**Background**

A service company delivers parcels on campuses and housing estates, and its technicians build and maintain the company's field equipment. It needs a wheeled delivery rover with a lockable cargo box and a hexacopter that docks on its roof. Parcels travel in the box. The aircraft flies ahead with equipment that the company fits for each job.

**Goals**

- Carry 20 kg of parcels, each up to 400 × 300 × 150 mm.
- Drive at 2.5 m/s, climb and hold on 10° slopes, and work four hours on a charge.
- Turn round without reversing on a path 3.5 m wide, aircraft aboard.
- Offer the aircraft a level deck on any 10° slope, and hold it there while driving. It touches down within 20 mm of its target.
- Give 200 mm of clearance under the body on rough ground.
- Let the aircraft hover for 15 minutes, with 200 mm free under its belly when docked.

**Constraints**

- Volume: 50 sets a year.
- Cost: at most 40,000 dollars a set to build, and 20,000 dollars for all moulds and forms.
- Width: with the aircraft away, pass an 850 mm doorway driving straight. With it docked, fit a van space 1.6 m wide and 1.3 m high.
- Mass: 140 kg empty. A handle at one end takes a 600 N lift.
- Supply: 48 V, to suit the company's chargers.
- Environment: outdoors, in rain and road dirt.
- Safety: an emergency stop at each end, in standard 22 mm panel holes. Loss of power must set the brakes.
- Service: one technician with hand tools changes the rover's battery and reaches its electronics on site.
- Maker: a mid-sized equipment builder with machining, fabrication, printing and electronics assembly. Its suppliers cover casting, forging, moulding, extrusion, composites, rubber, forming, coating and circuit boards.

**Design reasoning**

**What the hill and the deck ask for**

I size at the limits: 140 kg empty plus 20 kg of parcels. On 10° the rover pulls back with 160 × 9.81 × sin 10° = 273 N. Each wheel carries 160 × 9.81 / 4 = 392 N.

The level deck is harder. The contact points lie up to 760 mm apart lengthwise and 664 mm across, so 1,009 mm on the diagonal. On 10° that is 178 mm of height difference.

**Lifting the wheels instead of tilting the deck**

A tilting deck would level the aircraft, but it needs its own joints above the cargo and gives no ground clearance. I put each wheel on a 100 mm eccentric arm that turns 180°. From upright to hanging it moves the body 200 mm; from the usual pose, 15° off upright, it still has 197 mm. That levels the deck, clears rough ground, and sinks the rover for the van.

A wheel's 392 N on a 100 mm arm asks for 39 N m. The drive is rated 50 N m and peaks at 130. If the rover rocks onto two wheels, each arm sees 78 N m. The arm's brake holds 2 N m × 63 = 126 N m.

**Steering all four corners**

With only the front pair steered to 30°, the docked aircraft would sweep a circle of about 3.9 m, too wide for the path. Steering both ends brings it to 2.7 m. Each corner therefore has a vertical kingpin and a hollow 85:1 actuator.

The arm drive sits between kingpin and wheel, so the tyre runs 200 mm out from the steering axis. I pay for that in torque: the hub motor's 45 N m peak gives 229 N at the tyre and 46 N m on the kingpin. The actuator is rated 78 N m. I estimate a kerb blow at 300 N m; its reducer bears 390. At full lock two 12 mm pins, 27 mm from the axis, take that blow in slots, with 300 / (2 × 0.027) = 5.6 kN on each.

**Hub motors and their brakes**

A geared motor with a chain would have to follow arm and steering. A direct-drive hub motor needs only a cable. The hill takes 273 N × 0.197 m / 4 = 13.4 N m per wheel against 15 N m rated. Rolling resistance, guessed at 2% of the weight, makes it 14.9 N m, which leaves no margin. At 135 rpm the speed is 2.8 m/s. Four spring-applied 25 N m brakes hold 4 × 25 / 0.1966 = 509 N.

Each hub runs on two 6005 bearings, 39 mm between middles, on either side of the tyre's centre. Axles, kingpins and rotor shafts are 42CrMo4. Knuckles and arms are milled from 7075, hub shells and plates turned from 6061.

**Catching the aircraft on a flat roof**

Funnels would guide the skids but stand up all over the deck. I keep the roof flat and let four jaws hook over the skids and push them against fixed blocks. The jaws travel 60 mm, so the aircraft may land 30 mm off either way across the skids and 23 mm along them. Each pair rides on a crossbar driven by a stepper and an 8 × 2 screw, which locks itself, so the clamp holds without power. Shutters cover the jaw slots, and two gutters with pipes carry off what gets past.

The aircraft draws about 30 A in hover. One 6 Ah pack would give 0.8 × 6 / 30 h, under 10 minutes; two in parallel give 19. They hang in a bay below the hub, and the legs leave 261 mm between its strap and the roof.

**A box over a welded tub**

The tub is 3 mm 5052 sheet with 6 mm at the floor, laser-cut, bent and welded. It holds the battery drawer below and the electronics above. Two sheet channels lift the cargo box clear of the lidars and cameras. The box is one wrapped 2 mm sheet with welded bulkheads.

The lifting handle takes 600 N at 92 mm from the wall, or 55 N m. Its four M6 screws lie in one row, so they work against only 6 mm of flat foot above them: 55 / 0.006 / 4 = 2.3 kN each. A 6 mm doubler backs the 3 mm wall there.

**Where a mould pays**

The 20,000 dollar tooling limit rules out moulds for parts made 50 to 200 times a year. Only two parts are injection moulded: the wheel-cover foot, 1,200 a year, and the rotor motor housing, 300 a year. Box caps, wheel covers, side covers and canopy are thermoformed over simple forms and trimmed, which asks for draft and open shapes. Rims are spun. Small aircraft brackets are printed. The aircraft's plates are laser-cut 6061; carbon laminate would be lighter but dearer.

**Cables through turning joints**

Each corner's loom goes down the 14 mm bore of the kingpin and out through the hollow arm drive. It is tied with the arm at mid-range, so it twists 90° each way and needs no slip ring. Its plugs pass the kingpin one at a time, so a corner comes off whole. The stops have two channels: one drops the main contactor, the other the drives' safe-torque inputs.

**Building and reaching it**

The tub is welded and coated first. Each corner is built on the bench, lifted into its bracket from below and held by one lock nut. Electronics, battery, wheels, lid, riser, box and roof follow, then the aircraft. Eight screws behind the locked door open two hatches over the electronics. Four screws free the battery drawer at the tail, and the pack plugs itself in as the drawer shuts.

**Check against the brief**

- Payload: 20 kg met; spread over the 2 mm floor hatch, it causes about 16 MPa, of 193 at yield. A 150 mm parcel has 219 mm between box floor and clamp trays. Over the door sill there is 164 mm, less over the door stay's track, and about 143 mm where the clamp looms hang. These must be tied higher for a level 150 mm parcel; then loading it is to be tested.
- Speed: met, 2.8 m/s.
- Slope: holding met, 273 of 509 N. Short climbs are met, with a 45 N m peak at each wheel; steady ones take 14.9 of 15 N m, so the motors' heating is to be worked out and tested, and larger ones fitted if they overheat. On long descents with a full battery the 500 W brake resistor lasts some four minutes by estimate, at the 143 kg that I expect laden; then the rover stops on its brakes and goes on at 1 m/s.
- Four hours: to be tested. 48 V × 30 Ah / 4 h allows 360 W on average, with nothing kept for ageing. The average draw is still to be summed, and the pack enlarged if too little is left.
- 48 V supply: met.
- Turning: met, 2.7 m swept, and 3.0 m with the arms horizontal.
- Level deck: met in stroke, 178 of 197 mm; the control is to be tested.
- Landing within 20 mm and holding: the window is met, at 23 mm or more. Whether the aircraft hits it in wind, and holding on rough ground, are to be tested.
- Clearance: met, 238 mm under the belly screws.
- Hover: 19 minutes by estimate, without the job's equipment, whose mass isn't given yet; to be tested. Free height met, 261 mm.
- Doorway: met, 754 mm over the wheel covers.
- Van: met, 1.39 m across the propellers and 1.13 m high.
- Mass: met. My budget is 107 kg; a sum of the pieces comes nearer 123.
- Lift: the handle's screws take 600 N, with 2.3 kN on each of at least 12.9; the welded wall behind them is to be worked out at its welds, then tested. In the usual pose, raising one end at 140 kg takes 1,373 N × 306 / 745 = 564 N.
- Rain: seals and drains are in place, to be tested.
- Stops and brakes: met, one 22 mm stop at each end and spring-applied brakes.
- Service: access met; one person handling the 10.5 kg pack is to be tested.
- Volume: the processes suit 50 sets.
- Cost: not costed. The 40,000 dollars a set and the 20,000 for moulds and forms both await quotes. Sheet metal, formed covers, aluminium aircraft plates and only two injection moulds serve it.

Weak spots still open: at full lock with the arm upright a tyre passes the side cover by about 2 mm; the lock or the cover must be cut back. The wheel cover stands little more than 1 mm off the tyre's side, which bulges under load, so it must move out. The aircraft's packs are changed by hand, as the roof has no charging contacts; the company has yet to be asked whether that will do.

design.py (build123d, millimetres) builds the pieces and their assembly, and ends with product, the parts list, where each made piece names the folder of its shop programs. Its other words: bodies: what moves as one, the first standing still; joins: how the copies of a body hold; joints: a tree, each at 0 in the pose drawn; stops: copies that meet at the end of a range; loops: pins that close a linkage; couples: gears, screws, belts and cables; followers: pushed along until they touch; rolls: how it runs on the floor; cables: drawn only; order: each copy with the way it comes from, and how far; show: about six seconds of the product at work; along: threaded on before the wire is fixed; carries: the load of its use; yearly: how many are made in a year; spec: the ratings, loads, sizes and flows of such a product; drives: what moves each axis; tools: tool points with their payload; harnesses: wires and cables with their ends, holds and runs, cut to length; tolerances: datums, sizes and fits that matter, by piece. Part 1 of 5:

FILE: design.py
"""Delivery rover on four steered, lifting wheels, with a cargo box and a hexacopter clamped on its roof."""

import math
from collections import defaultdict

from build123d import *


# ---- Axes. X runs toward the control end, the door faces -Y.
STEER_X, STEER_Y, STEER_RANGE = 280, 132, 30  # at the hard stops a tyre clears the side cover with its arm upright
ARM_Z, ARM_LENGTH, ARM_LEAN, ARM_RANGE = 100, 100, 15, 180
WHEEL_OUT = 200  # steering axis to the middle of the tyre
TYRE_R = ARM_Z + ARM_LENGTH * math.cos(math.radians(ARM_LEAN))
CORNERS = {"front right": (1, -1), "front left": (1, 1), "rear right": (-1, -1), "rear left": (-1, 1)}

# ---- Threads
PITCH = {3: 0.5, 4: 0.7, 5: 0.8, 6: 1, 8: 1.25}
CLEAR = {3: 3.4, 4: 4.5, 5: 5.5, 6: 6.6, 8: 9}
CLINCH = {3: (4.2, 6.3, 1.5), 4: (5.4, 7.9, 2), 5: (6.4, 8.7, 2), 6: (8.7, 11, 4)}  # hole, body, height
STANDOFF_HOLE, STANDOFF_HOLE_M4, PILOT = 4.2, 7.1, 2.3

# ---- Seals: as cut, and the room that they are squeezed into
FOAM_T, FOAM_ROOM, HATCH_FOAM_T, HATCH_FOAM_ROOM = 6, 4, 3, 2
GASKET_T, GASKET_ROOM, WIPER_T, WIPER_ROOM, DOOR_SEAL, DOOR_SEAL_ROOM = 1, 0.8, 6, 4.2, 10, 8
SMALL_SEAL, SMALL_SEAL_ROOM, SLOT_COLLAR_T = 7, 5, 5


def circle_of(d, count, start=0):
    return [(d / 2 * math.cos(a), d / 2 * math.sin(a)) for a in (math.radians(start + 360 * k / count) for k in range(count))]


def four(x, y, about=(0, 0)):
    return [(about[0] + i * x, about[1] + j * y) for i in (1, -1) for j in (1, -1)]


def quartered(points):
    """A closed outline from its first quadrant."""
    half = points + [(-x, *rest) for x, *rest in points[::-1]]
    return half + [(-x, -y, *rest) for x, y, *rest in half]


# ---- Tub
WALL, SKIN = 3, 2
NOSE_X, TAIL_X, TUB_Y, TUB_R = 347, -379, 177, 33
TUB_X, TUB_LENGTH = (NOSE_X + TAIL_X) / 2, NOSE_X - TAIL_X
BELLY_Z, FLOOR_Z, FLOOR_T, TUB_TOP = 44, 162, 6, 312
FLOOR_TOP = FLOOR_Z + FLOOR_T
LOWER_Z = (BELLY_Z + WALL + FLOOR_Z) / 2
TUNNEL_Y, WELL_X, SIDE_X, CROSS_X, FLANGE_Y = 71, 192, 231, 222, 147
TRAY_T, TRAY_SCREWS = 4, four(206, 132) + [(0, 132), (0, -132)]
TRAY_TOP = FLOOR_TOP + TRAY_T
LID_TOP = TUB_TOP + FOAM_ROOM + WALL
RAIL_Y, RAIL_H, RAIL_SCREWS = 157, 20, (-205, -70, 70, 205)
RAIL_TOP = LID_TOP + RAIL_H
GUIDE_Y, GUIDE_T, GUIDE_SCREWS = 52, 10, (-350, -130, 90)
DRAWER_Z = BELLY_Z + WALL + GUIDE_T
PACK, PACK_X = (480, 122, 80), -128
PACK_SCREWS, DRAWER_SCREWS = four(200, 25, (PACK_X, 0)), [(-40, 87), (40, 87)]  # the drawer's screws end in the hatch cover's hollow
PACK_END, PACK_SOCKET, PACK_SOCKET_Z = PACK_X + PACK[0] / 2, (44, 20, 12), 50
CONNECTOR_L, CONNECTOR_Z, CONNECTOR_SCREWS = 24, DRAWER_Z + SKIN + PACK_SOCKET_Z, [(-29, 0), (29, 0)]
DRAWER_H, DRAWER_TRAVEL, DRAWER_STOP, DRAWER_STOP_HOLE = 30, 380, (-352, DRAWER_Z + 17), 8
KEY_AT, INLET_AT = (50, 82), (110, 82)  # brake release and charging inlet, in the left lower wall
HATCH_T, HATCH_Z, HATCH_OPENING, HATCH_SCREWS = 8, DRAWER_Z + 41, (2 * (TUNNEL_Y - WALL) - 1, 89, 3), four(110, 24, (0, 108))
SERVICE_Z, SERVICE_T, SERVICE_EDGE, SERVICE_OPENING = 115, 18, 8, (124, 70, 10)
SERVICE_SCREWS = [(-86, SERVICE_Z), (86, SERVICE_Z)]
HANDLE_Z, HANDLE_T, HANDLE_L, HANDLE_EDGE, HANDLE_TIP_T, HANDLE_SCREWS = 60, 18, 104, 3, 1, (-106, -88, 88, 106)
APRON_POST_Y, APRON_POST_T, REFLECTOR_AT = 133, 8, (302, 226)

# ---- Electronics
DRIVE_X, DRIVE_Y, DRIVE_SCREWS = 145, 104, [(-45, 0), (45, 0)]
COMPUTER_X, COMPUTER_SCREWS = -160, four(35, 57)
FUSE_AT, CONTACTOR_AT, LEAD_HOLES = (150, -42), (135, 30), [(178, 0), (178, 36), (76, 106), (-20, 106)]
CHOPPER, CHOPPER_AT, CHOPPER_SCREWS = (200, 80, 30), (-82, 124), four(88, 30)  # on the belly plate, which the air under the rover cools
FUSE_SCREWS, CONTACTOR_SCREWS = [(0, -16), (0, 16)], [(0, -26), (0, 26)]
POWER_BOARD, POWER_SCREWS = (170, 170), four(80, 55) + four(32, 79)
DOCK_BOARD, DOCK_SCREWS, DOCK_Z = (140, 90), four(65, 40), 558
ROTOR_BOARD, ROTOR_BOARD_SCREWS = 110, four(22.5, 22.5)  # 45 mm square pattern
BOARD_T, BOARD_LIFT = 1.6, 6
POWER_PLUGS = {"J1": (72, 0), **{f"J{k + 2}": (52 * sx, 46 * sy) for k, (sx, sy) in enumerate(CORNERS.values())},
               "J6": (72, 26), "J7": (52, 22), "J8": (64, -24), "J9": (-72, 24), "J10": (-72, 0), "J11": (-72, -24), "J12": (-16, 68), "J13": (66, 78),
               "J14": (-20, 79), "J15": (44, -78), "J16": (18, 79)}
DOCK_PLUGS = {"J1": (56, -20), "J2": (-28, 32), "J3": (28, 32), "J4": (56, 12), "J5": (-58, 12)}
ROTOR_PADS = {"J1": (0, 9), **{f"J{k + 2}": spot for k, spot in enumerate(circle_of(92, 6))}, "J8": (-26, 0), "J9": (0, -9)}
GROMMET_HOLE, BUTTON_GROMMET_HOLE, LAMP_GROMMET_HOLE = 20, 28, 9
LID_LANE = 130  # the cables on the lid run between hatch and rails
LID_HOLES, FEED_HOLES = [(-55, LID_LANE), (-55, -LID_LANE), (-268, -22), (-268, 22)], [(-100, -LID_LANE), (-252, 60)]
LID_OPENING, LID_HATCH_SCREWS, FLOOR_OPENING, FLOOR_HATCH_SCREWS, HATCH_LAP = (392, 192, 8), four(130, 110), (424, 240, 20), four(170, 130), 12
SENSOR_X, CAMERA_Z, LIDAR_Z, LIDAR_X = 312, 348, 368, 288
SENSOR_FEET, CAMERA_SCREWS, LIDAR_SCREWS = [(328, -38), (328, 38)], [(-22.5, 0), (22.5, 0)], [(0, -30), (0, 30)]

# ---- Control ends and covers
FASCIA_Z, FASCIA_W, FASCIA_H, FASCIA_T, FASCIA_TIP, FASCIA_FLAT = 232, 330, 140, 25, 11, 100
FASCIA_SCREWS = [(-70, -45), (70, -45), (-70, 25), (30, 25)]
FASCIA_POCKETS, REAR_POCKETS = [(-18, -3, 120, 34), (-110, 0, 52, 70), (115, 0, 42, 70)], [(s * x, -8, width, 56) for s in (-1, 1) for x, width in ((43, 36), (110, 60))]
LIGHT_Y, LIGHT_R, LIGHT_W, LIGHT_ARC, LIGHT_FLOOR, LED_T = (FASCIA_W - FASCIA_H) / 2, 62, 9, 150, 6, 1.2
LIGHT_LEAD = (LIGHT_R * math.cos(math.radians(55)), LIGHT_R * math.sin(math.radians(55)))
STOP_AT, BUTTONS, BUTTON_HOLE, PANEL_T = (68, 0), [(-27, -46), (27, -46)], 22.3, 5  # IEC 60947-5-1 holes
REAR_Z, REAR_T, REAR_SCREWS, REAR_STOP, BAR_Z, BAR = 196, 20, four(70, 14), (0, -6), 33, (240, 8)
SIDE_COVER = [(-232, 186), (232, 186), (222, 242), (-222, 242)]
SIDE_DEPTH, SIDE_PANEL_T, SIDE_BLOCKS, SIDE_SCREWS = 9, 8, [(-170, 200), (170, 200)], [(-140, 176), (140, 176)]
GAUGE_AT, GAUGE_NECK, GAUGE_HOLE = (0, SIDE_SCREWS[0][1] - 5), (20, 5), 6.6
TRIM_GAP = 0.4  # the trimmed rim of a formed piece stands off its neighbour
SKIRT_Y, SKIRT_Z, SKIRT_TOP, SKIRT_DIP = 180, 272, 362, 334
RISER_FROM, RISER_TO, RISER_FEET, RISER_HEADS = -328, 262, (-270, -90, 90, 270), (-215, -60, 60, 215)

# ---- Steering, as heights
KNUCKLE_W, KNUCKLE_TOP = 84, 48
KINGPIN_Z, KINGPIN_SCREWS = ARM_Z + KNUCKLE_TOP, circle_of(56, 6)
STOP_PIN_R, STOP_PIN_D, STOP_PIN_SEAT = 27, 12, 13  # 5.6 kN on each when a kerb gives 300 N m
STOP_PINS, KINGPIN_FLAT, SET_SCREW_Z = circle_of(2 * STOP_PIN_R, 2, 90), 11, 12.5
BRACKET_H, BRACKET_SCREWS, BRACKET_DOWELS, ACTUATOR_SCREWS = 48, four(32, 32), [(-35, 0), (35, 0)], four(33, 33)
BRACKET_TOP, ACTUATOR_H, ACTUATOR_SOCKET = FLOOR_TOP + BRACKET_H, 80, 38
CABLE_Z = BRACKET_TOP + ACTUATOR_H + 9  # where the corner looms pass the cross walls
TAB_T, TAB_SLOT = 1.25, (5, 3)  # DIN 5406 washers MB5 and MB6: thickness, and width and depth of the shaft's slot
STEER_BEARING, SPACER_H = (30, 55, 13), 10
STEER_NUT_Z = FLOOR_TOP + 2 * STEER_BEARING[2] + SPACER_H

# ---- Arm drive, outward from the steering axis
KNUCKLE_BACK, WEB_BACK, WEB_FRONT, CORE_AT, CORE_L, KNUCKLE_FRONT = -38, 52, 61, 68, 18, 94
ENCODER_AT, BRAKE_AT, SHAFT_FROM, SHAFT_TO, SHAFT_FLAT, REDUCER_SEAT = 24, 34, 36, 110, 11.5, 120
ARM_IN, ARM_FLOOR, ARM_SEAT, ARM_OUT, ARM_SMALL_R, ARM_BIG_R = 130, 140, 150, 167, 42, 80
REDUCER_RATIO, REDUCER_SCREWS, OUTPUT_SCREWS, OUTPUT_DOWEL = 63, four(36, 26) + four(26, 36), circle_of(54, 8, 22.5), (0, -27)
PIN_HEAD, PIN_SHANK, PIN_LAND, PIN_SEAT = (5.99, 7), (4.01, 6), 1, 3.99  # DIN 6321 C 6 x 7: its g6 head slips into the flange's H7 hole, its n6 shank is tight in the arm
COVER_SCREWS, ARM_BRAKE_SCREWS, ENCODER_SCREWS = four(33, 33), circle_of(50, 3, 15), circle_of(49, 2)
LEAD_ANGLE, LEAD_WAY_D, LEAD_WAY_END = -45, 21, WEB_FRONT + 2  # the stator's lead passes outside the brake, in a corner of the knuckle
(MOTOR_LEAD,), LEAD_WAY = circle_of(59, 1, LEAD_ANGLE), circle_of(62, 1, LEAD_ANGLE)
KNUCKLE_COVER, CARRIER, CARRIER_Y = 76, (64, 12, 5), 20
ARM_WALL, ARM_TIE_Y, ARM_TIE_SINK = 9, 39, 2
REDUCER_FACE, BRAKE_SEAT_R, TRENCH, TRENCH_DEPTH = ARM_IN - 5, 60, (37, 55), 8
ARM_COVER_R, ARM_COVER_SCREWS = 73, circle_of(132, 9, -90)[1:]  # none where the reducer sweeps past
ARM_TAPER = math.degrees(math.asin((ARM_BIG_R - ARM_SMALL_R) / ARM_LENGTH))


def on_arm_wall(share, angle):
    """The middle of the arm's wall, from the wheel's axis; share runs from the arm's small end to its big one."""
    (x, y), = circle_of(2 * (ARM_SMALL_R + share * (ARM_BIG_R - ARM_SMALL_R)) - ARM_WALL, 1, angle)
    return x, y + (share - 1) * ARM_LENGTH


# ---- Wheel, outward from the middle of the tyre
AXLE_SCREWS, WHEEL_BRAKE_D, WHEEL_BRAKE_SCREWS, SHIM_T = circle_of(50, 6), 116, circle_of(104, 3, 90), 0.5
SHROUD_SCREWS = [on_arm_wall(1, 55 * k - 20) for k in range(5)] + [on_arm_wall(share, 270 + s * a) for share, a in ((0.4, 90 - ARM_TAPER), (0, 40)) for s in (-1, 1)]
SHROUD_AT, SHROUD_T = ARM_OUT + GASKET_ROOM - WHEEL_OUT, 1.5
HUB_SCREWS, WHEEL_BOLTS, FOOT_R, FOOT_SOLE = circle_of(202, 6, 90), circle_of(202, 6), 113.5, 3
INNER_BEARING_AT, OUTER_BEARING_AT, NOSE_AT, HUB_LEAD = -23, 16, -44, (0, -9)
AXLE_NUT_AT, SHELL_WALL_AT, SHELL_RECESS, HUB_CAP, HUB_CAP_AT = OUTER_BEARING_AT + 12, 22, (30, 85), (52, 7), 34
PLATE_RECESS = (38, 83, -17, -15)  # radii and heights
WHEEL_SEAT_R, ROTOR_SEAT = 46.98 / 2, 37.02  # N7 for a 6005 and G7 for a 6805
ROTOR_JOURNAL = 25.01  # k6, for the 6805
RIM_R, RIM_LIP, RIM_HALF, RIM_T, RIM_BORE, RIM_BEND = 127, 138, 24, 3, 186.4, 4  # ETRTO 64-254 seat
COVER_R, COVER_EDGE, COVER_CROWN, SLOT_R, SLOT = 168, 33, 43, 123, (38, 10)

# ---- Cargo box, about its own middle
BOX_X, BOX_L, BOX_W, BOX_Z, BOX_TOP, BOX_R, BOX_BILGE = -24, 720, 476, 413, 694, 44, 35
BOX_END, BOX_Y = BOX_L / 2, BOX_W / 2
SEAM_X, BULKHEAD_X, CAP_DRAFT = 306, 296, 1.5  # the caps are formed apart from the wall
ROOF_T, ROOF_BEVEL, ROOF_STUDS = 4, (16, 2.5), four(313, 140)
ROOF_TOP = BOX_TOP + ROOF_T
DOOR_X, DOOR_Z, DOOR_GAP, DOOR_FRAME_T, DOOR_RANGE = 293, 458, 2.5, 6, 100
DOOR_INSIDE = -BOX_Y + SKIN + DOOR_FRAME_T
HINGE_AT, HINGE_HEIGHTS = (DOOR_X - 6, -BOX_Y + 6), (505, 645)
LEAF_SCREWS, POST_SCREWS = [(-20, -12), (-20, 12)], [(-7, -12), (-7, 12)]
LATCH_AT, LATCH_SCREWS, STRIKER_SCREWS, LATCH_THROW = (-260, -203, 575), [(54, 12), (54, 44)], (-18, -36), 8
LATCH_BACK, BOLT, MAGNET_Z, EJECTOR_Z, EJECTOR_STROKE = 46, (8, 12), 20, 42, 25
RELEASE_AT, MODEM_AT, BUSH_D = (-272, -191), (-283, 190), 16  # the door's key and the rover's modem, each on an M16x1 bush
STRIKER_T, JAMB_Y, SILL_Z = 3, DOOR_INSIDE + DOOR_SEAL_ROOM, DOOR_Z + 14
POST_BACK, POST_T = JAMB_Y - HINGE_AT[1], 4.7
DOORWAY = [(-272, SILL_Z), (243, SILL_Z), (243, BOX_TOP - 16), (-272, BOX_TOP - 16)]
STAY_PIVOT, STAY_L, TRACK_SCREWS, STAY_SCREWS = (-100, 28), 180, [(-267, 44), (-147, 44)], [(-112, 20), (-88, 20)]  # from the hinge, on the sill
PANEL_Y, PANEL_Z, PANEL_GAP, PANEL_REVEAL, PANEL_STUDS = 185, 506, 3, 5, four(160, 66, (0, 598))
PANEL_JAMB_T, CAP_DRAINS, CAP_DRAIN_D = 8, [(-189, 13), (189, 13)], 5.5
BOX_HOLES, BULKHEAD_HOLES = [(-262, -100), (-262, 100)], [(-42, 620), (0, 620), (110, 620), (100, 530), (-150, 615)]

# ---- Clamps, about a skid's line on the roof
SKID_X, SKID_H, CLAMP_Y, CLAMP_W, CLAMP_H, CLAMP_TRAVEL = 190, 15, 106, 44, 34, 60
JAW_X, JAW_L, JAW_T, JAW_PAD_T, JAW_FOOT, BLOCK_X = -22, 21, 10, 4, -ROOF_T - SLOT_COLLAR_T - WIPER_ROOM, 32
JAW_SLOT, JAW_SLOT_X = (JAW_L + CLAMP_TRAVEL + 3, JAW_T + 3, 3.5), JAW_X - CLAMP_TRAVEL / 2
SHUTTER_W, SHUTTER_T, WEEP_HOLES = 24, 3, circle_of(32, 2)
BAR_TOP, BAR_EAR = JAW_FOOT - SHUTTER_T, -25
SCREW_Z, DOCK_FLOOR, DOCK_WALL, GUIDE_RAIL_Y, GUIDE_RAIL = -33, -59, 12, 56, (-99, 6)
DOCK_END, DOCK_Y, DOCK_POSTS = -104, 86, [(-98, -76), (-98, 76)]  # two posts hang the tray's far end from the roof
GUTTER_Y, GUTTER_Z, GUTTER, GUTTER_T, GUTTER_SCREWS = 112, 654, (44, 16), 1.5, [(-12, -9), (12, -9)]
DRAIN_X, DRAIN_Y, DRAIN_D, DRAIN_WALL, DRAIN_DROP, DRAIN_BEND, DRAIN_END, DRAIN_HOLE = 276, 191, 12, 1, 42, 36, BOX_Z - 5, 16
GUIDE_RAIL_SCREWS, CARRIAGE_SCREWS, NUT_SCREWS = (-81, -1), four(5, 7.5), circle_of(16, 2)
END_SENSORS, END_SENSOR_H = [(JAW_X + 7, 33), (JAW_X - 7 - CLAMP_TRAVEL, -33)], 7  # each faces a carriage's steel side across 1 mm
SKID_SENSOR_AT, SKID_SENSOR_L = (0, -25), 30
BLOCK_SCREWS, JAW_SCREWS = [(BLOCK_X, -17), (BLOCK_X, 17)], [(JAW_X - 5.5, 0), (JAW_X + 5.5, 0)]
NEMA17 = four(15.5, 15.5)

# ---- Aircraft
STAR_TURN, ROTOR_R, BOOM_Z, HUB_H, PLATE_T = 12, 475, 1066, 36, 2
HUB_Z, HUB_TOP = BOOM_Z - HUB_H / 2, BOOM_Z + HUB_H / 2
BLADE_ANGLES = (106, 166, 42, 96, 159, 41)
STAR = quartered([(165, 26), (128, 34), (106, 54), (110, 100), (105, 130), (60, 156), (47, 153), (32, 172)])
SHOULDER = quartered([(100, 48), (97, 96), (25, 165)])
RIDGE = [(-20, -162), (20, -162), (52, -50), (52, 70), (30, 156), (-30, 156), (-52, 70), (-52, -50)]
CANOPY_T, LEDGE_H, CANOPY_SCREWS = 1.5, 11.5 - TRIM_GAP, circle_of(298, 6)
ROOT_FROM, ROOT_TO, ROOT_W, COLLAR_TO, BOOM_FROM, BOOM_TO, BOOM_D = 120, 162, 44, 205, 140, 440, 25
RIB_FROM, RIB_R, RIB_TIP_R = ROOT_TO + 7, 23, 16.5
ROOT_SCREWS, ROOT_TOP_SCREWS = four(12, 17.5, (141, 0)), [(141, -17.5), (141, 17.5)]
SIDE_WALL_SCREWS, END_WALL_SCREWS = [(102, 54), (105, 100)], [(-28, 166), (28, 166)]
POD_D, POD_H, POD_Z, POD_MOUTH, MOTOR_PLATE_T = 62, 30, -16, -80, 3
POD_SCREWS, POD_LUGS = circle_of(50, 3), [(-72, -19.5), (-50, -19.5)]
MOTOR_SCREWS, PROP_SCREWS, MOTOR_D, MOTOR_H, PHASE_HOLE = circle_of(25, 4, 45), circle_of(12, 2), 54, 32, (16, 0)
BLADE = [(10, 16, 12), (30, 22, 22), (52, 44, 21), (90, 39, 14), (150, 28, 8.5), (222, 14, 6)]  # radius, chord, pitch angle
LEG_Y, LEG_SPLAY, TUBE_D, SKID_L, SLEEVE_L = 48, 20, 16, 444, 90
TEE_LUG, TEE_LUG_W = (15.5, 38), 10
SKID_Z = ROOF_TOP + SKID_H
LEG_SPAN = (HUB_Z - PLATE_T - SKID_Z) / math.cos(math.radians(LEG_SPLAY))
LEG_TOP_X, SOCKET_SCREWS = SKID_X - LEG_SPAN * math.sin(math.radians(LEG_SPLAY)), four(13, 13)
BAY_H, BAY_POSTS, FLIGHT_PACKS, STRAP_Y, PAD_T, BRACE_T = 80, four(48, 84), (80, 160, 70), 40, 2, 3
BAY_Z = HUB_Z - PLATE_T - BAY_H - BRACE_T

# ---- Sockets and leads of bought units: kind, mouth, way out, way along the pins
UP, DOWN, AHEAD, ASTERN, LEFT, RIGHT = [0, 0, 1], [0, 0, -1], [1, 0, 0], [-1, 0, 0], [0, 1, 0], [0, -1, 0]
SOCKETS = {"Mini-Fit 2x4": (18.4, 10, 9), "Mini-Fit 2x3": (14.2, 10, 9), "Micro-Fit 2x2": (7.3, 7.3, 6), "MR30": (11.9, 5.7, 6), "DF11 2x5": (12.3, 5.3, 4.5), "XT90": (21.1, 10.1, 10),
           "RJ45": (11.9, 8.4, 13), "USB-A": (12.5, 5.1, 12), "USB-C": (8.4, 2.6, 6.5), "JST GH 15": (20.4, 4.6, 3), "JST GH 6": (9.2, 4.6, 3), "JST GH 4": (6.7, 4.6, 3), "JST PH 2": (6.2, 4.9, 4.5)}
FUSE_STUD, CONTACTOR_STUD, SENSOR_LEAD = 15, 11, 8
PORTS = {
    "Drawer connector": {name: ("lead", (x, 0, -6), DOWN, LEFT) for name, x in (("main", 12), ("aux", -2), ("charge", -13))},
    "Charging inlet": {"lead": ("solder", (0, 0, -30), DOWN, AHEAD)},
    "Key switch": {"lead": ("screw", (0, 0, -30), DOWN, AHEAD)},
    "Brake chopper": {"lead": ("lead", (62, -18, CHOPPER[2]), UP, AHEAD)},
    "Main fuse": {"in": ("ring M5", (FUSE_STUD, 0, 14), AHEAD, UP), "out": ("ring M5", (-FUSE_STUD, 0, 14), LEFT, UP)},
    "Contactor": {"in": ("ring M5", (CONTACTOR_STUD, 0, 48), RIGHT, UP), "out": ("ring M5", (-CONTACTOR_STUD, 0, 48), RIGHT, UP), "coil": ("lead", (-20, 0, 18), ASTERN, UP)},
    "Servo drive": {"supply": ("Mini-Fit 2x4", (0, -2, 28), UP, AHEAD),
                    **{f"{axis} {name}": (kind, (s * x, 24, 28), UP, LEFT) for axis, s in (("arm", -1), ("wheel", 1)) for name, kind, x in (("phases", "MR30", 18), ("signals", "DF11 2x5", 6))}},
    "Steering actuator": {"supply": ("Mini-Fit 2x3", (0, -44, ACTUATOR_SOCKET), RIGHT, AHEAD)},
    "Computer": {"supply": ("Micro-Fit 2x2", (45, 0, 34), AHEAD, LEFT), "Lidar-1": ("USB-A", (45, 36, 34), AHEAD, LEFT), "Camera-1": ("USB-A", (45, -36, 34), AHEAD, LEFT),
                 "Lidar-2": ("USB-A", (-45, -22, 34), ASTERN, LEFT), "Camera-2": ("USB-A", (-45, 4, 34), ASTERN, LEFT), "network": ("RJ45", (-45, 30, 33), ASTERN, LEFT)},
    "Lidar": {"usb": ("USB-C", (-25, 0, 10.5), ASTERN, LEFT)},
    "Camera": {"usb": ("USB-C", (-45, 0, 12.5), ASTERN, UP)},
    "Arm stator": {"lead": ("lead", (*MOTOR_LEAD, -4), DOWN, AHEAD)},
    "Arm brake": {"lead": ("JST PH 2", (-19, -16, BRAKE_AT), DOWN, AHEAD)},
    "Arm encoder": {"lead": ("JST GH 4", (14.3, -8.2, ENCODER_AT), DOWN, (0.5, 0.866, 0))},
    "Wheel stator": {"lead": ("lead", (*HUB_LEAD, -6), DOWN, AHEAD)},
    "Wheel brake": {"lead": ("JST PH 2", (24.4, -52.8, ARM_SEAT + 5 - WHEEL_OUT), (0.42, -0.91, 0), (0.91, 0.42, 0))},
    "Stop button": {"lead": ("screw", (0, 0, -40), DOWN, AHEAD)},
    "Push button": {"lead": ("screw", (0, 0, -30), DOWN, AHEAD)},
    "LED strip": {"lead": ("lead", (0, 0, 0), DOWN, AHEAD)},
    "LED arc": {side: ("lead", (LIGHT_Y + LIGHT_LEAD[0], s * LIGHT_LEAD[1], LIGHT_FLOOR), DOWN, AHEAD) for side, s in (("right", 1), ("left", -1))},
    "Charge gauge": {"lead": ("lead", (*GAUGE_NECK, -9), DOWN, AHEAD)},
    "Door latch": {"lead": ("lead", (-10, LATCH_BACK, 45), LEFT, UP)},
    "Modem": {"lead": ("lead", (0, -3.5, -12), DOWN, AHEAD), "network": ("lead", (0, 3.5, -12), DOWN, AHEAD)},
    "Skid sensor": {"lead": ("lead", (0, 0, -SKID_SENSOR_L), DOWN, AHEAD)},
    "Clamp stepper": {"lead": ("lead", (0, -21, -26), RIGHT, AHEAD)},
    "End sensor": {"shut": ("lead", (0, -SENSOR_LEAD, 0), DOWN, AHEAD), "open": ("lead", (0, SENSOR_LEAD, 0), DOWN, AHEAD)},
    "Flight battery": {"main": ("XT90", (0, FLIGHT_PACKS[1] / 2, 40), LEFT, AHEAD)},
    "Flight controller": {"main": ("JST GH 15", (-22, 0, 5), ASTERN, LEFT), "Satellite receiver": ("JST GH 6", (0, -42, 5), RIGHT, AHEAD), "Radio": ("JST GH 6", (0, 42, 5), LEFT, AHEAD),
                          "Landing camera": ("JST GH 6", (22, -20, 5), AHEAD, LEFT)},
    "Landing camera": {"serial": ("JST GH 6", (-13, 11, 7), LEFT, AHEAD)},
    "Satellite receiver": {"serial": ("JST GH 6", (0, 20, 7), LEFT, AHEAD)},
    "Radio": {"serial": ("JST GH 6", (0, -22, 7), RIGHT, AHEAD)},
    "Speed controller": {"lead": ("lead", (-15, 0, 3), ASTERN, LEFT), "phases": ("solder", (-4, 0, 6), UP, LEFT)},
    "Rotor motor": {"lead": ("lead", (*PHASE_HOLE, 0), DOWN, LEFT)},
}

ON = (Align.CENTER, Align.CENTER, Align.MIN)
UNDER = (Align.CENTER, Align.CENTER, Align.MAX)
CUT = Mode.SUBTRACT


# ================================================================ Features
def outline(points):
    """A face through corners (x, y), or (x, y, radius) where they are rounded."""
    ends = []
    for k, point in enumerate(points):
        here = Vector(point[:2])
        if len(point) == 2:
            ends.append((here, None, here))
            continue
        back, on = ((Vector(points[(k + i) % len(points)][:2]) - here).normalized() for i in (-1, 1))
        half, r = math.radians(back.get_angle(on)) / 2, point[2]
        ends.append((here + back * (r / math.tan(half)), here + (back + on).normalized() * (r / math.sin(half) - r), here + on * (r / math.tan(half))))
    edges = []
    for (start, middle, end), (following, _, _) in zip(ends, ends[1:] + ends[:1]):
        if middle is not None:
            edges.append(Edge.make_three_point_arc(start, middle, end))
        if (following - end).length > 1e-6:
            edges.append(Edge.make_line(end, following))
    face = Face(Wire(edges))
    return face if face.normal_at().Z > 0 else outline(points[::-1])


def inset(points, amounts):
    """An anticlockwise polygon with each side moved inward."""
    amounts = amounts if isinstance(amounts, list) else [amounts] * len(points)
    sides = []
    for a, b, amount in zip(points, points[1:] + points[:1], amounts):
        n = Vector(a[1] - b[1], b[0] - a[0]).normalized()
        sides.append((n.X, n.Y, n.dot(Vector(a)) + amount))
    return [((c * e - b * f) / (a * e - b * d), (a * f - c * d) / (a * e - b * d)) for (a, b, c), (d, e, f) in zip(sides[-1:] + sides, sides)]


def bent(points, t, radius):
    """The section of a sheet with square bends: one face runs through the points, the metal lies to their left."""
    ways = [(Vector(b) - Vector(a)).normalized() for a, b in zip(points, points[1:])]
    lefts = [Vector(-w.Y, w.X) * t for w in ways]
    near, far = [points[0]], [tuple(Vector(points[0]) + lefts[0])[:2]]
    for k, point in enumerate(points[1:-1]):
        outside = ways[k].cross(ways[k + 1]).Z > 0
        near.append((*point, radius + t * outside))
        far.append((*tuple(Vector(point) + lefts[k] + lefts[k + 1])[:2], radius + t * (not outside)))
    return outline(near + [points[-1], tuple(Vector(points[-1]) + lefts[-1])[:2]] + far[::-1])


def level(z, down=False):
    """A level plane, seen from above or (with the same Y) from below."""
    return Plane((0, 0, z), (-1, 0, 0), (0, 0, -1)) if down else Plane.XY.offset(z)


def ring(bore, outside, z0, z1, mode=Mode.ADD):
    with BuildSketch(level(z0)) as section:
        Circle(outside / 2)
        if bore:
            Circle(bore / 2, mode=CUT)
    extrude(section.sketch, z1 - z0, mode=mode)


def block(xs, ys, zs, mode=Mode.ADD):
    with Locations((xs[0], ys[0], zs[0])):
        Box(xs[1] - xs[0], ys[1] - ys[0], zs[1] - zs[0], align=Align.MIN, mode=mode)


def holes(plane, spots, d, depth):
    with Locations(*[plane.location * Pos(*spot) for spot in spots]):
        Cylinder(d / 2, depth, align=UNDER, mode=CUT)


def bosses(plane, spots, d, height):
    with Locations(*[plane.location * Pos(*spot) for spot in spots]):
        Cylinder(d / 2, height, align=ON)


def tapped(plane, spots, size, depth):
    """Blind threads, with the tap drill three pitches deeper."""
    holes(plane, spots, size, depth)
    holes(plane, spots, round(size - PITCH[size] + 0.01, 1), depth + 3 * PITCH[size])


def countersinks(plane, spots, d, small):
    """90 degree countersinks and lead-ins, from d at the face down to the hole."""
    with Locations(*[plane.location * Pos(*spot) for spot in spots]):
        Cone(small / 2, d / 2, (d - small) / 2, align=UNDER, mode=CUT)


def foam_frame(opening, width, thickness):
    """A seal of even width round an opening (length, height, corner radius)."""
    length, height, radius = opening
    with BuildPart() as frame:
        with BuildSketch():
            RectangleRounded(length + 2 * width, height + 2 * width, radius + width)
            RectangleRounded(*opening, mode=CUT)
        extrude(amount=-thickness)
    return frame.part


def sockets(piece):
    for kind, mouth, out, row in PORTS.get(piece, {}).values():
        if kind in SOCKETS:
            with Locations(Plane(tuple(mouth), tuple(row), tuple(out))):
                Box(*SOCKETS[kind], align=UNDER, mode=CUT)
                if kind.startswith("XT"):
                    with GridLocations(SOCKETS[kind][0] / 2, 1, 2, 1):
                        Cylinder(SOCKETS[kind][1] / 3, SOCKETS[kind][2], align=UNDER)
                if kind == "RJ45":  # its row of contact springs
                    with Locations((0, -SOCKETS[kind][1] / 2)):
                        Box(8, 4, SOCKETS[kind][2], align=UNDER)


def drafted(points, drafts, z0, z1, wall=0):
    """A prism whose sides lean in from the outline at z = 0, less a wall."""
    drafts = [math.radians(a) for a in (drafts if isinstance(drafts, list) else [drafts] * len(points))]
    rims = [[(x, y, z) for x, y in inset(points, [wall / math.cos(a) + z * math.tan(a) for a in drafts])] for z in (z0, z1)]
    sides = [[rims[0][k - 1], rims[0][k], rims[1][k], rims[1][k - 1]] for k in range(len(points))]
    return Solid(Shell([Face(Wire.make_polygon(corners)) for corners in [rims[0][::-1], rims[1], *sides]]))


MIDDLE = [(0, 0)]


# ================================================================ Tub
def steer_place(sx, sy):
    """On a steering axis at floor level, Y outward."""
    return Pos(sx * STEER_X, sy * STEER_Y) * Rot(0, 0, 90 - 90 * sy)


def make_floor_plate():
    with BuildSketch() as stops:  # the slots' round ends stop both pins of a knuckle at once
        for middle in (-90, 90):
            with BuildLine(mode=Mode.PRIVATE) as path:
                CenterArc((0, 0), STOP_PIN_R, middle - STEER_RANGE, 2 * STEER_RANGE)
            SlotArc(path.edges()[0], STOP_PIN_D + 0.5)
        Circle(23)
    with BuildPart() as plate:
        with BuildSketch(level(FLOOR_Z)):
            with Locations((TUB_X, 0)):
                RectangleRounded(TUB_LENGTH - 2 * WALL, 2 * (TUB_Y - WALL), TUB_R - WALL)
            add(outline(quartered([(WELL_X + 10, TUNNEL_Y - 6, 6), (WELL_X - 4, TUNNEL_Y - 6, 6), (WELL_X - 4, 120, 12)])), mode=CUT)  # it keeps inside the wheel wells' walls
            with Locations(*[steer_place(*corner) for corner in CORNERS.values()]):
                add(stops.sketch, mode=CUT)
                with Locations(*BRACKET_SCREWS):
                    Circle(CLEAR[8] / 2, mode=CUT)
                with Locations(*BRACKET_DOWELS):
                    Circle(3.05, mode=CUT)
        extrude(amount=FLOOR_T)
        holes(level(FLOOR_TOP), TRAY_SCREWS, 4, FLOOR_T)
    return plate.part


def lower_line():
    return [(NOSE_X - WALL, TUNNEL_Y), (WELL_X, TUNNEL_Y), (WELL_X, TUB_Y), (-WELL_X, TUB_Y), (-WELL_X, TUNNEL_Y), (TAIL_X + WALL, TUNNEL_Y)]


def make_belly_plate():
    line = lower_line()
    side = [line[0], *[(*p, r) for p, r in zip(line[1:-1], (WALL, 2 * WALL, 2 * WALL, WALL))], line[-1]]
    with BuildPart() as plate:
        with BuildSketch(level(BELLY_Z)):
            add(outline(side + [(x, -y, *r) for x, y, *r in side[::-1]]))
        extrude(amount=WALL)
        holes(level(BELLY_Z + WALL), [(x, y) for x in GUIDE_SCREWS for y in (-GUIDE_Y, GUIDE_Y)], CLEAR[5], WALL)
        holes(level(BELLY_Z + WALL), shifted(CHOPPER_SCREWS, CHOPPER_AT), CLEAR[4], WALL)
    return plate.part


def make_lower_wall():
    with BuildPart() as wall:
        with BuildSketch():
            add(bent(lower_line(), WALL, WALL))
        extrude(amount=(FLOOR_Z - BELLY_Z - WALL) / 2, both=True)
    return wall.part


def make_left_lower_wall():
    with BuildPart() as wall:
        add(make_lower_wall())
        holes(Plane.XZ.offset(WALL - TUB_Y), shifted([KEY_AT, INLET_AT], (0, -LOWER_Z)), BUTTON_HOLE, WALL)
        holes(Plane.XZ.offset(WALL - TUNNEL_Y), shifted([DRAWER_STOP], (0, -LOWER_Z)), DRAWER_STOP_HOLE, WALL)
    return wall.part


def make_side_wall():
    with BuildPart() as wall:
        with BuildSketch(Plane.YZ):
            add(bent([(-FLANGE_Y, TUB_TOP), (-TUB_Y, TUB_TOP), (-TUB_Y, FLOOR_Z)], WALL, WALL))
        extrude(amount=SIDE_X, both=True)
        holes(level(TUB_TOP), [(x, -RAIL_Y) for x in RAIL_SCREWS], CLINCH[4][0], WALL)
        holes(Plane.XZ.offset(TUB_Y), SIDE_BLOCKS, CLEAR[3], WALL)
        holes(Plane.XZ.offset(TUB_Y), SIDE_SCREWS, CLINCH[4][0], WALL)
        holes(Plane.XZ.offset(TUB_Y), shifted([GAUGE_NECK], GAUGE_AT), GAUGE_HOLE, WALL)
    return wall.part


def end_wall(x):
    """The wall rolled round both corners of an end, with the apron that closes the battery tunnel."""
    with BuildPart() as wall:
        with BuildSketch(level(FLOOR_Z)):
            add(bent([(SIDE_X, -TUB_Y), (x, -TUB_Y), (x, TUB_Y), (SIDE_X, TUB_Y)], WALL, TUB_R - WALL))
        extrude(amount=TUB_TOP - FLOOR_Z)
        with BuildSketch(Plane.YZ.offset(x)):
            y = TUB_Y - TUB_R - 2
            add(outline([(-y, FLOOR_Z), (-y, BELLY_Z, 8), (y, BELLY_Z, 8), (y, FLOOR_Z)]))
        extrude(amount=-WALL)
    return wall.part


def light_leads():
    return [(s * (LIGHT_Y + LIGHT_LEAD[0]), -LIGHT_LEAD[1]) for s in (-1, 1)]


def make_front_wall():
    face, fascia = Plane.YZ.offset(NOSE_X), Plane((NOSE_X, 0, FASCIA_Z), (0, 1, 0), (1, 0, 0))
    with BuildPart() as wall:
        add(end_wall(NOSE_X))
        with BuildSketch(face):
            with Locations((0, SERVICE_Z)):
                RectangleRounded(*SERVICE_OPENING)
        extrude(amount=-WALL, mode=CUT)
        holes(face, SERVICE_SCREWS, CLEAR[5], WALL)
        holes(face, [(y, HANDLE_Z) for y in HANDLE_SCREWS], CLEAR[6], WALL)
        holes(fascia, FASCIA_SCREWS, CLEAR[5], WALL)
        holes(fascia, [STOP_AT, *BUTTONS], BUTTON_GROMMET_HOLE, WALL)
        holes(fascia, light_leads(), LAMP_GROMMET_HOLE, WALL)
    return wall.part


def make_handle_doubler():  # backs the apron where the handle lifts the rover
    face = level(FLOOR_T / 2)
    with BuildPart() as doubler:
        with BuildSketch():
            add(outline([(TUNNEL_Y, BELLY_Z + 2), (TUNNEL_Y + 45, BELLY_Z + 2, 5), (TUNNEL_Y + 45, FLOOR_Z), (TUNNEL_Y, FLOOR_Z)]))
        extrude(amount=FLOOR_T / 2, both=True)
        holes(face, [(y, HANDLE_Z) for y in HANDLE_SCREWS[2:]], 7, FLOOR_T)
        holes(face, SERVICE_SCREWS[1:], 4, FLOOR_T)
    return doubler.part


def make_apron_post():
    return case(14, 102, APRON_POST_T, 5)


def make_rear_wall():
    face, fascia = Plane.YZ.offset(-TAIL_X), Plane((-TAIL_X, 0, REAR_Z), (0, 1, 0), (1, 0, 0))
    with BuildPart() as wall:
        add(end_wall(-TAIL_X))
        with BuildSketch(face):
            with Locations((0, HATCH_Z)):
                RectangleRounded(*HATCH_OPENING)
        extrude(amount=-WALL, mode=CUT)
        holes(face, HATCH_SCREWS, CLINCH[5][0], WALL)
        holes(face, [(y, HANDLE_Z) for y in HANDLE_SCREWS], 13, WALL)
        holes(fascia, REAR_SCREWS, CLEAR[5], WALL)
        holes(fascia, [REAR_STOP], BUTTON_GROMMET_HOLE, WALL)
        holes(fascia, [(0, BAR_Z)], LAMP_GROMMET_HOLE, WALL)
    return wall.part


def make_cross_wall():
    with BuildPart() as wall:
        with BuildSketch(Plane.YZ):
            with Locations((0, FLOOR_TOP)):
                Rectangle(2 * (TUB_Y - WALL), TUB_TOP - 2 * WALL - FLOOR_TOP, align=(Align.CENTER, Align.MIN))
            with Locations((0, 232)):
                RectangleRounded(150, 76, 20, mode=CUT)
            with Locations((-STEER_Y, CABLE_Z - 7), (STEER_Y, CABLE_Z - 7)):
                Circle(18, mode=CUT)
        extrude(amount=WALL)
    return wall.part


def lid_screws():
    return [(x, y) for x in RAIL_SCREWS for y in (-RAIL_Y, RAIL_Y)]


def make_lid_gasket():
    with BuildPart() as gasket:
        with BuildSketch():
            with Locations((TUB_X, 0)):
                RectangleRounded(TUB_LENGTH, 2 * TUB_Y, TUB_R)
                RectangleRounded(TUB_LENGTH - 24, 2 * FLANGE_Y, 20, mode=CUT)
        extrude(amount=FOAM_T / 2, both=True)
        holes(level(FOAM_T / 2), lid_screws(), 9.6, FOAM_T)  # they grip the spacers that set its squeeze
    return gasket.part


def lid_opening(grow=0):
    length, width, radius = LID_OPENING
    return outline(quartered([(length / 2 + grow, width / 2 + grow, radius + grow)]))


def make_lid():
    with BuildPart() as lid:
        with BuildSketch():
            with Locations((TUB_X, 0)):
                RectangleRounded(TUB_LENGTH, 2 * TUB_Y, TUB_R)
            add(lid_opening(), mode=CUT)
        extrude(amount=-WALL)
        holes(Plane.XY, lid_screws(), CLEAR[5], WALL)
        holes(Plane.XY, LID_HOLES + FEED_HOLES, GROMMET_HOLE, WALL)
        holes(Plane.XY, LID_HATCH_SCREWS, STANDOFF_HOLE_M4, WALL)
        holes(Plane.XY, SENSOR_FEET + [(2 * TUB_X - x, y) for x, y in SENSOR_FEET], CLINCH[4][0], WALL)
    return lid.part


def make_lid_hatch():  # over fuses, contactor, drives and computer
    with BuildPart() as hatch:
        with BuildSketch():
            add(lid_opening(HATCH_LAP))
            with Locations(*LID_HATCH_SCREWS):
                RectangleRounded(30, 12, 4)
        extrude(amount=SKIN)
        holes(level(SKIN), LID_HATCH_SCREWS, CLEAR[4], SKIN)
    return hatch.part


def make_lid_hatch_seal():
    return d_seal(lid_opening, SMALL_SEAL, SMALL_SEAL_ROOM)


def shifted(spots, by):
    return [(x + by[0], y + by[1]) for x, y in spots]


def make_electronics_tray():
    units = [s for at in four(DRIVE_X, DRIVE_Y) for s in shifted(DRIVE_SCREWS, at)]
    units += shifted(COMPUTER_SCREWS, (COMPUTER_X, 0)) + shifted(FUSE_SCREWS, FUSE_AT) + shifted(CONTACTOR_SCREWS, CONTACTOR_AT)
    with BuildPart() as tray:
        with BuildSketch():
            RectangleRounded(428, 2 * FLANGE_Y - 6, 8)
            RectangleRounded(136, 130, 12, mode=CUT)
            with Locations((0, -105)):
                SlotOverall(160, 28, mode=CUT)
        extrude(amount=-TRAY_T)
        holes(Plane.XY, TRAY_SCREWS, CLEAR[4], TRAY_T)
        holes(Plane.XY, units, 4, TRAY_T)
        holes(Plane.XY, POWER_SCREWS, STANDOFF_HOLE, TRAY_T)
        holes(Plane.XY, LEAD_HOLES, GROMMET_HOLE, TRAY_T)
    return tray.part


def make_drawer_guide():
    spots = [(x, 0) for x in GUIDE_SCREWS]
    with BuildPart() as guide:
        with BuildSketch():
            with Locations(spots[1]):
                RectangleRounded(476, 20, 4)
        extrude(amount=GUIDE_T)
        holes(level(GUIDE_T), spots, 4, GUIDE_T)
    return guide.part


def make_battery_drawer():
    y, end = TUNNEL_Y - WALL - 2, TAIL_X - HATCH_FOAM_ROOM
    with BuildPart() as drawer:
        with BuildSketch(Plane.YZ.offset(TAIL_X + 8)):
            add(bent([(-y, DRAWER_Z + DRAWER_H), (-y, DRAWER_Z), (y, DRAWER_Z), (y, DRAWER_Z + DRAWER_H)], SKIN, SKIN))
        extrude(amount=PACK[0] + 16)
        with BuildSketch(Plane.XZ):
            add(bent([(end, DRAWER_Z + 38), (end, DRAWER_Z), (TAIL_X + 8, DRAWER_Z)], SKIN, SKIN))
        extrude(amount=y - 10, both=True)
        with BuildSketch(Plane.XZ.offset(-y)):  # the out-stop's pin runs in this slot
            with Locations((DRAWER_STOP[0] + DRAWER_TRAVEL / 2, DRAWER_STOP[1])):
                SlotCenterToCenter(DRAWER_TRAVEL, 9)
        extrude(amount=SKIN, mode=CUT)
        holes(level(DRAWER_Z + SKIN), PACK_SCREWS, CLEAR[5], SKIN)
        with Locations((PACK_X, 0, DRAWER_Z)):
            add(case(340, 70, SKIN, 20), mode=CUT)
        holes(Plane.YZ.offset(end + SKIN), DRAWER_SCREWS, CLEAR[5], SKIN)
    return drawer.part


def make_drawer_keeper():  # the drawer's nose slides under it, so the pack can't jump
    foot, lip = BELLY_Z + WALL + SKIN, DRAWER_Z + 2 * SKIN + 0.8
    with BuildPart() as keeper:
        with BuildSketch(Plane.XZ):
            add(bent([(58, foot), (19, foot), (19, lip), (3, lip)], SKIN, SKIN))
        extrude(amount=50, both=True)
    return keeper.part


def make_drawer_rail():  # lies over the drawer's side, so that it can't tip as it comes out
    x, z = TAIL_X + 6, DRAWER_Z + DRAWER_H + 1
    with BuildPart() as rail:
        with BuildSketch():
            add(outline([(x, z + 5), (x + 14, z), (-WELL_X - 8, z), (-WELL_X - 8, z + 12), (x, z + 12)]))
        extrude(amount=FLOOR_T / 2, both=True)
    return rail.part


def make_connector_bracket():
    foot, web = BELLY_Z + WALL + SKIN, Plane((WALL, 0, CONNECTOR_Z), (0, 1, 0), (1, 0, 0))
    with BuildPart() as bracket:
        with BuildSketch(level(foot)):
            add(bent([(28, 47), (0, 47), (0, -47), (28, -47)], WALL, WALL))
        extrude(amount=CONNECTOR_Z + 20 - foot)
        with BuildSketch(web):
            RectangleRounded(41, 23, 3)
        extrude(amount=-WALL, mode=CUT)
        holes(web, CONNECTOR_SCREWS, CLINCH[4][0], WALL)
    return bracket.part


def make_drawer_connector():  # the pack plugs itself in as the drawer shuts
    with BuildPart() as connector:
        Box(PACK_SOCKET[0] - 0.4, PACK_SOCKET[1] - 0.4, CONNECTOR_L + PACK_SOCKET[2] - 2, align=ON)
        chamfer(connector.edges().group_by(Axis.Z)[-1], 3)
        add(footed((70, 28), (48, 26, CONNECTOR_L - 2), CONNECTOR_SCREWS))
        Box(38, 20, 6, align=UNDER)
    return connector.part


def make_drawer_stop():  # pulled by its knob, it lets the drawer come right out
    with BuildPart() as plunger:
        for d, z0, z1 in ((6, -8.5, 0), (DRAWER_STOP_HOLE + 0.1, -WALL, 0), (11, 0, 12), (14, 12, 20)):
            ring(0, d, z0, z1)
    return plunger.part

def make_battery_hatch():
    with BuildPart() as hatch:
        with BuildSketch():
            with Locations((0, HATCH_Z)):
                RectangleRounded(244, 102, 14)
        extrude(amount=HATCH_T)
        with Locations((0, HATCH_Z)):  # the gasket's room
            Box(HATCH_OPENING[0] + 15, 110, HATCH_FOAM_ROOM, align=ON, mode=CUT)
        holes(level(HATCH_T), HATCH_SCREWS, CLEAR[6], HATCH_T)
        countersinks(level(HATCH_T), HATCH_SCREWS, 11.2, CLEAR[6])
        holes(level(HATCH_T), [(y, HANDLE_Z) for y in HANDLE_SCREWS], CLEAR[6], HATCH_T)
        holes(level(HATCH_T), DRAWER_SCREWS, 5, HATCH_T)
    return hatch.part


def make_hatch_cover():
    with BuildPart() as cover:
        add(case(200, 72, 10, 18))
        fillet(cover.edges().group_by(Axis.Z)[-1], 6)
        add(case(184, 56, 6, 10), mode=CUT)
    return cover.part


def make_battery_gasket():
    return foam_frame(HATCH_OPENING, 6, HATCH_FOAM_T)


def make_service_gasket():
    return foam_frame(SERVICE_OPENING, 6, HATCH_FOAM_T)


def make_service_hatch():
    with BuildPart() as hatch:
        with BuildSketch():
            with Locations((0, SERVICE_Z)):
                RectangleRounded(204, 88, 22)
        extrude(amount=SERVICE_T)
        fillet(hatch.edges().group_by(Axis.Z)[-1], SERVICE_EDGE)
        with BuildSketch():  # the gasket's room
            with Locations((0, SERVICE_Z)):
                RectangleRounded(SERVICE_OPENING[0] + 13, SERVICE_OPENING[1] + 13, 16)
        extrude(amount=HATCH_FOAM_ROOM, mode=CUT)
        holes(level(SERVICE_T), SERVICE_SCREWS, CLEAR[4], SERVICE_T)
        holes(level(SERVICE_T), SERVICE_SCREWS, 8.5, SERVICE_T - 7)
    return hatch.part


def make_handle():
    side = [(0, 78), (22, 78, 12), (80, 34, 12)], [(HANDLE_L, 48, 16), (26, 116, 16), (0, 116)]
    mirrored = [[(x, -y, *r) for x, y, *r in run[::-1]] for run in side]
    with BuildPart() as handle:
        with BuildSketch():
            add(outline(side[0] + mirrored[0] + mirrored[1] + side[1]))
        extrude(amount=HANDLE_T / 2, both=True)
        fillet(handle.edges().filter_by(Plane.XY), HANDLE_EDGE)
        tapped(Plane((0, 0, 0), (0, 1, 0), (-1, 0, 0)), [(y, 0) for y in HANDLE_SCREWS], 6, 15)
    return handle.part


def make_handle_tip():
    """The rubbing strip round a handle's nose."""
    x, z = HANDLE_L + HANDLE_TIP_T, HANDLE_T / 2 + HANDLE_TIP_T
    with BuildPart() as strip:
        with BuildSketch(Plane.XZ):
            add(bent([(x - 12, -z), (x, -z), (x, z), (x - 12, z)], HANDLE_TIP_T, HANDLE_EDGE))
        extrude(amount=30, both=True)
    return strip.part


# ================================================================ Fascias and covers
def fascia_crown():
    """The fascia's face: flat in the middle, curving back to both tips."""
    with BuildPart() as crown:
        with BuildSketch(Plane.XZ):
            with BuildLine():
                for s in (-1, 1):
                    TangentArc((s * FASCIA_FLAT, FASCIA_T), (s * (FASCIA_W / 2 + 1), FASCIA_TIP), tangent=(s, 0))
                Line((-FASCIA_FLAT, FASCIA_T), (FASCIA_FLAT, FASCIA_T))
                Polyline((-FASCIA_W / 2 - 1, FASCIA_TIP), (-FASCIA_W / 2 - 1, -1), (FASCIA_W / 2 + 1, -1), (FASCIA_W / 2 + 1, FASCIA_TIP))
            make_face()
        extrude(amount=FASCIA_H, both=True)
    return crown.part


def light_arc(width):
    with BuildSketch() as arc:
        with BuildLine(mode=Mode.PRIVATE) as path:
            CenterArc((LIGHT_Y, 0), LIGHT_R, -LIGHT_ARC / 2, LIGHT_ARC)
        SlotArc(path.edges()[0], width)
    return arc.sketch


def hollows(pockets, depth):
    """Lightening pockets in a fascia's back, each as (x, y, width, height)."""
    for x, y, width, height in pockets:
        with Locations((x, y)):
            add(case(width, height, depth, 10), mode=CUT)


def make_control_fascia():
    face, back = level(FASCIA_T), level(0, down=True)
    with BuildPart() as fascia:
        with BuildSketch():
            SlotOverall(FASCIA_W, FASCIA_H)
        extrude(amount=FASCIA_T + 1)
        add(fascia_crown(), mode=Mode.INTERSECT)
        with BuildSketch(level(LIGHT_FLOOR)):
            for turn in (0, 180):
                add(light_arc(LIGHT_W), rotation=turn)
        extrude(amount=FASCIA_T, mode=CUT)
        with BuildSketch(face):
            with Locations((0, 25)):
                SlotOverall(94, 7)
        extrude(amount=-6, mode=CUT)
        block((-FASCIA_W, FASCIA_W), (SKIRT_Z - FASCIA_Z - 1, FASCIA_H), (0, 3.5), CUT)  # rebate for the skirt
        holes(face, [STOP_AT, *BUTTONS], BUTTON_HOLE, FASCIA_T)
        holes(level(FASCIA_T - PANEL_T), [STOP_AT, *BUTTONS], 38, FASCIA_T)
        holes(level(LIGHT_FLOOR), light_leads(), 5.5, LIGHT_FLOOR)
        holes(back, light_leads(), LAMP_GROMMET_HOLE + 3.5, 2.5)
        holes(back, [(-x, y) for x, y in FASCIA_SCREWS], 5, 11)
        hollows(FASCIA_POCKETS, 16)
    return fascia.part


def make_light_guide():
    with BuildPart() as guide:
        with BuildSketch(level(LIGHT_FLOOR + LED_T)):
            add(light_arc(LIGHT_W - 0.3))
        extrude(amount=FASCIA_T)
        add(fascia_crown(), mode=Mode.INTERSECT)
    return guide.part


def make_led_arc():
    with BuildPart() as arc:
        with BuildSketch(level(LIGHT_FLOOR)):
            add(light_arc(LIGHT_W - 1))
        extrude(amount=LED_T)
    return arc.part


def make_rear_fascia():
    face = level(REAR_T)
    with BuildPart() as fascia:
        with BuildSketch():
            RectangleRounded(300, 90, 12)
        extrude(amount=REAR_T)
        fillet(fascia.edges().group_by(Axis.Z)[-1], 5)
        with BuildSketch(face):
            with Locations(REAR_STOP):
                SlotOverall(150, 50)
        extrude(amount=-2, mode=CUT)
        with BuildSketch(face):
            with Locations((0, BAR_Z)):
                SlotOverall(*BAR)
        extrude(amount=-LIGHT_FLOOR, mode=CUT)
        holes(face, [REAR_STOP], BUTTON_HOLE, REAR_T)
        holes(level(REAR_T - 2 - PANEL_T), [REAR_STOP], 38, REAR_T)
        holes(face, [(0, BAR_Z)], 5.5, REAR_T)
        holes(level(0, down=True), [(0, BAR_Z)], LAMP_GROMMET_HOLE + 3.5, 2.5)
        holes(level(0, down=True), REAR_SCREWS, 5, 11)
        hollows(REAR_POCKETS, REAR_T - 2 - PANEL_T)
    return fascia.part


def make_light_bar():
    with BuildPart() as bar:
        with BuildSketch():
            SlotOverall(BAR[0] - 0.6, BAR[1] - 0.3)
        extrude(amount=LIGHT_FLOOR - LED_T)
    return bar.part


def make_led_strip():
    with BuildPart() as strip:
        Box(BAR[0] - 10, BAR[1] - 1, LED_T, align=ON)
    return strip.part


def side_cover_body(wall=0):
    with BuildPart() as body:
        add(drafted(SIDE_COVER, [8, 20, 68, 20], -4, SIDE_DEPTH - wall, wall))
        fillet(body.edges().filter_by_position(Axis.Z, 0, SIDE_DEPTH), 5 - wall)
    return body.part


def make_side_cover():
    with BuildPart() as cover:
        add(side_cover_body())
        add(side_cover_body(SKIN), mode=CUT)
        split(bisect_by=level(TRIM_GAP))
    return cover.part


def make_cover_block():
    with BuildPart() as boss:
        with BuildSketch():
            RectangleRounded(40, 12, 3)
        extrude(amount=SIDE_DEPTH - SKIN)
        holes(level(0, down=True), MIDDLE, PILOT, 10)
    return boss.part


def make_side_panel():
    with BuildPart() as panel:
        with BuildSketch():
            add(outline([(-168, 116, 14), (168, 116, 14), (204, 185.5, 3), (-204, 185.5, 3)]))
        extrude(amount=SIDE_PANEL_T)
        with BuildSketch(level(4)):
            with Locations(GAUGE_AT):
                SlotOverall(320, 21)
            with Locations((0, 138)):
                SlotOverall(300, 22)
        extrude(amount=SIDE_PANEL_T, mode=CUT)
        holes(level(4), SIDE_SCREWS, CLEAR[5], 4)
        holes(level(4), shifted([GAUGE_NECK], GAUGE_AT), GAUGE_HOLE, 4)
    return panel.part


def make_charge_gauge():
    with BuildPart() as gauge:
        add(case(60, 19, 2))
        bosses(level(2), [(8 * k, 0) for k in range(-2, 3)], 3, 0.6)
        bosses(level(-9), [GAUGE_NECK], GAUGE_HOLE - 0.4, 9)  # sealed into the wall
    return gauge.part


# ================================================================ Riser
RAIL_SECTION = [(-12, 0), (12, 0), (12, RAIL_H), (4.1, RAIL_H), (4.1, 17), (8, 17), (8, 6), (-8, 6), (-8, 17), (-4.1, 17), (-4.1, RAIL_H), (-12, RAIL_H)]  # slot 8, for M6 nuts


def make_deck_rail():
    with BuildPart() as rail:
        with BuildSketch(Plane.YZ.offset(RISER_FROM)):
            add(outline(RAIL_SECTION))
        extrude(amount=RISER_TO - RISER_FROM)
        holes(level(6), [(x, 0) for x in RAIL_SCREWS], CLEAR[4], 6)
    return rail.part


def make_riser_channel():
    y, h, half = SKIRT_Y - SKIN - RAIL_Y, (BOX_Z - RAIL_TOP) / 2, (RISER_TO - RISER_FROM) / 2
    with BuildPart() as channel:
        with BuildSketch(Plane.YZ):
            add(bent([(-14, -h), (y, -h), (y, h), (-14, h)], SKIN, SKIN))
        extrude(amount=half, both=True)
        holes(level(SKIN - h), [(x, 0) for x in RISER_FEET], CLEAR[6], SKIN)
        holes(level(h), [(x, 0) for x in RISER_FEET], 14, SKIN)  # for the driver
        holes(level(h), [(x, 0) for x in RISER_HEADS], CLINCH[6][0], SKIN)
    return channel.part


def wrap(x0, x1, within, z0, z1):
    """A band that runs from x0 round the end at x1 and back, so far within the skirt's face."""
    y, x = SKIRT_Y - within, x1 + SKIRT_Y - TUB_Y - within
    with BuildSketch(level(z0)) as section:
        add(bent([(x0, -y), (x, -y), (x, y), (x0, y)], SKIN, TUB_R + SKIRT_Y - TUB_Y - within - SKIN))
    extrude(section.sketch, z1 - z0)


def skirt_band(x0, x1, dip):
    """A skirt whose top edge falls, from dip on, under the camera's view."""
    with BuildPart() as skirt:
        wrap(x0, x1, 0, SKIRT_Z, SKIRT_TOP)
        with BuildSketch(Plane.XZ):
            add(outline([(dip, SKIRT_TOP), (x1 - TUB_R - 9, SKIRT_DIP, 25), (x1 + 10, SKIRT_DIP), (x1 + 10, SKIRT_TOP)]))
        extrude(amount=SKIRT_Y, both=True, mode=CUT)
    return skirt.part


def make_front_skirt():
    return skirt_band(RISER_FROM + 30.5, NOSE_X, RISER_TO)


def make_rear_skirt():
    return skirt_band(-RISER_FROM - 30, -TAIL_X, -RISER_FROM - 26)


def make_sensor_window():
    """Like the rear neck, it is cut flat and draped hot over a form, so it keeps its shape without stress."""
    with BuildPart() as window:
        wrap(RISER_TO + 0.5, NOSE_X, SKIN, SKIRT_DIP - 14, BOX_Z - 0.5)
    return window.part


def make_rear_neck():
    with BuildPart() as neck:
        wrap(0.5 - RISER_FROM, -TAIL_X, SKIN, SKIRT_DIP - 14, BOX_Z - 0.5)
    return neck.part


def make_neck_cover():  # keeps what runs down the box's end off the rear sensors
    y = SKIRT_Y - 2 * SKIN
    x, r = y - TUB_Y - TAIL_X, y - TUB_Y + TUB_R
    with BuildPart() as cover:
        with BuildSketch():
            add(outline([(0.5 - RISER_FROM, -y), (x, -y, r), (x, y, r), (0.5 - RISER_FROM, y)]))
        extrude(amount=-SKIN)
    return cover.part


def make_neck_seal():
    return case(10, 2 * (SKIRT_Y - 2 * SKIN), HATCH_FOAM_T, 1)


def visor_body(wall=0):
    """The blister that carries the window's face up to the box's end; Z points ahead."""
    with BuildPart() as body:
        for z, half, low, high, r in ((-4, 171, -50, 93, 48), (2, 161, -40, 83, 38), (12, 140, -22, 12, 10)):
            with BuildSketch(level(z - wall)):
                with Locations((0, (low + high) / 2)):
                    RectangleRounded(2 * half - wall / 2, high - low - wall / 2, r - wall / 4)
        loft(ruled=True)
    return body.part


def make_visor():
    with BuildPart() as visor:
        add(visor_body())
        add(visor_body(SKIN), mode=CUT)
        block((-200, 200), (0, 120), (0, 20), Mode.INTERSECT)
    return visor.part


def make_sensor_bracket():
    with BuildPart() as bracket:
        with BuildSketch(Plane.XZ):
            add(bent([(SENSOR_X + 24, LID_TOP + SKIN), (SENSOR_X, LID_TOP + SKIN), (SENSOR_X, LIDAR_Z), (LIDAR_X - 26, LIDAR_Z)], SKIN, SKIN))
        extrude(amount=46, both=True)
        holes(level(LID_TOP + SKIN), SENSOR_FEET, CLEAR[4], SKIN)
        holes(Plane.YZ.offset(SENSOR_X), shifted(CAMERA_SCREWS, (0, CAMERA_Z)), CLEAR[3], SKIN)
        holes(level(LIDAR_Z), shifted(LIDAR_SCREWS, (LIDAR_X, 0)), CLINCH[3][0], SKIN)
    return bracket.part
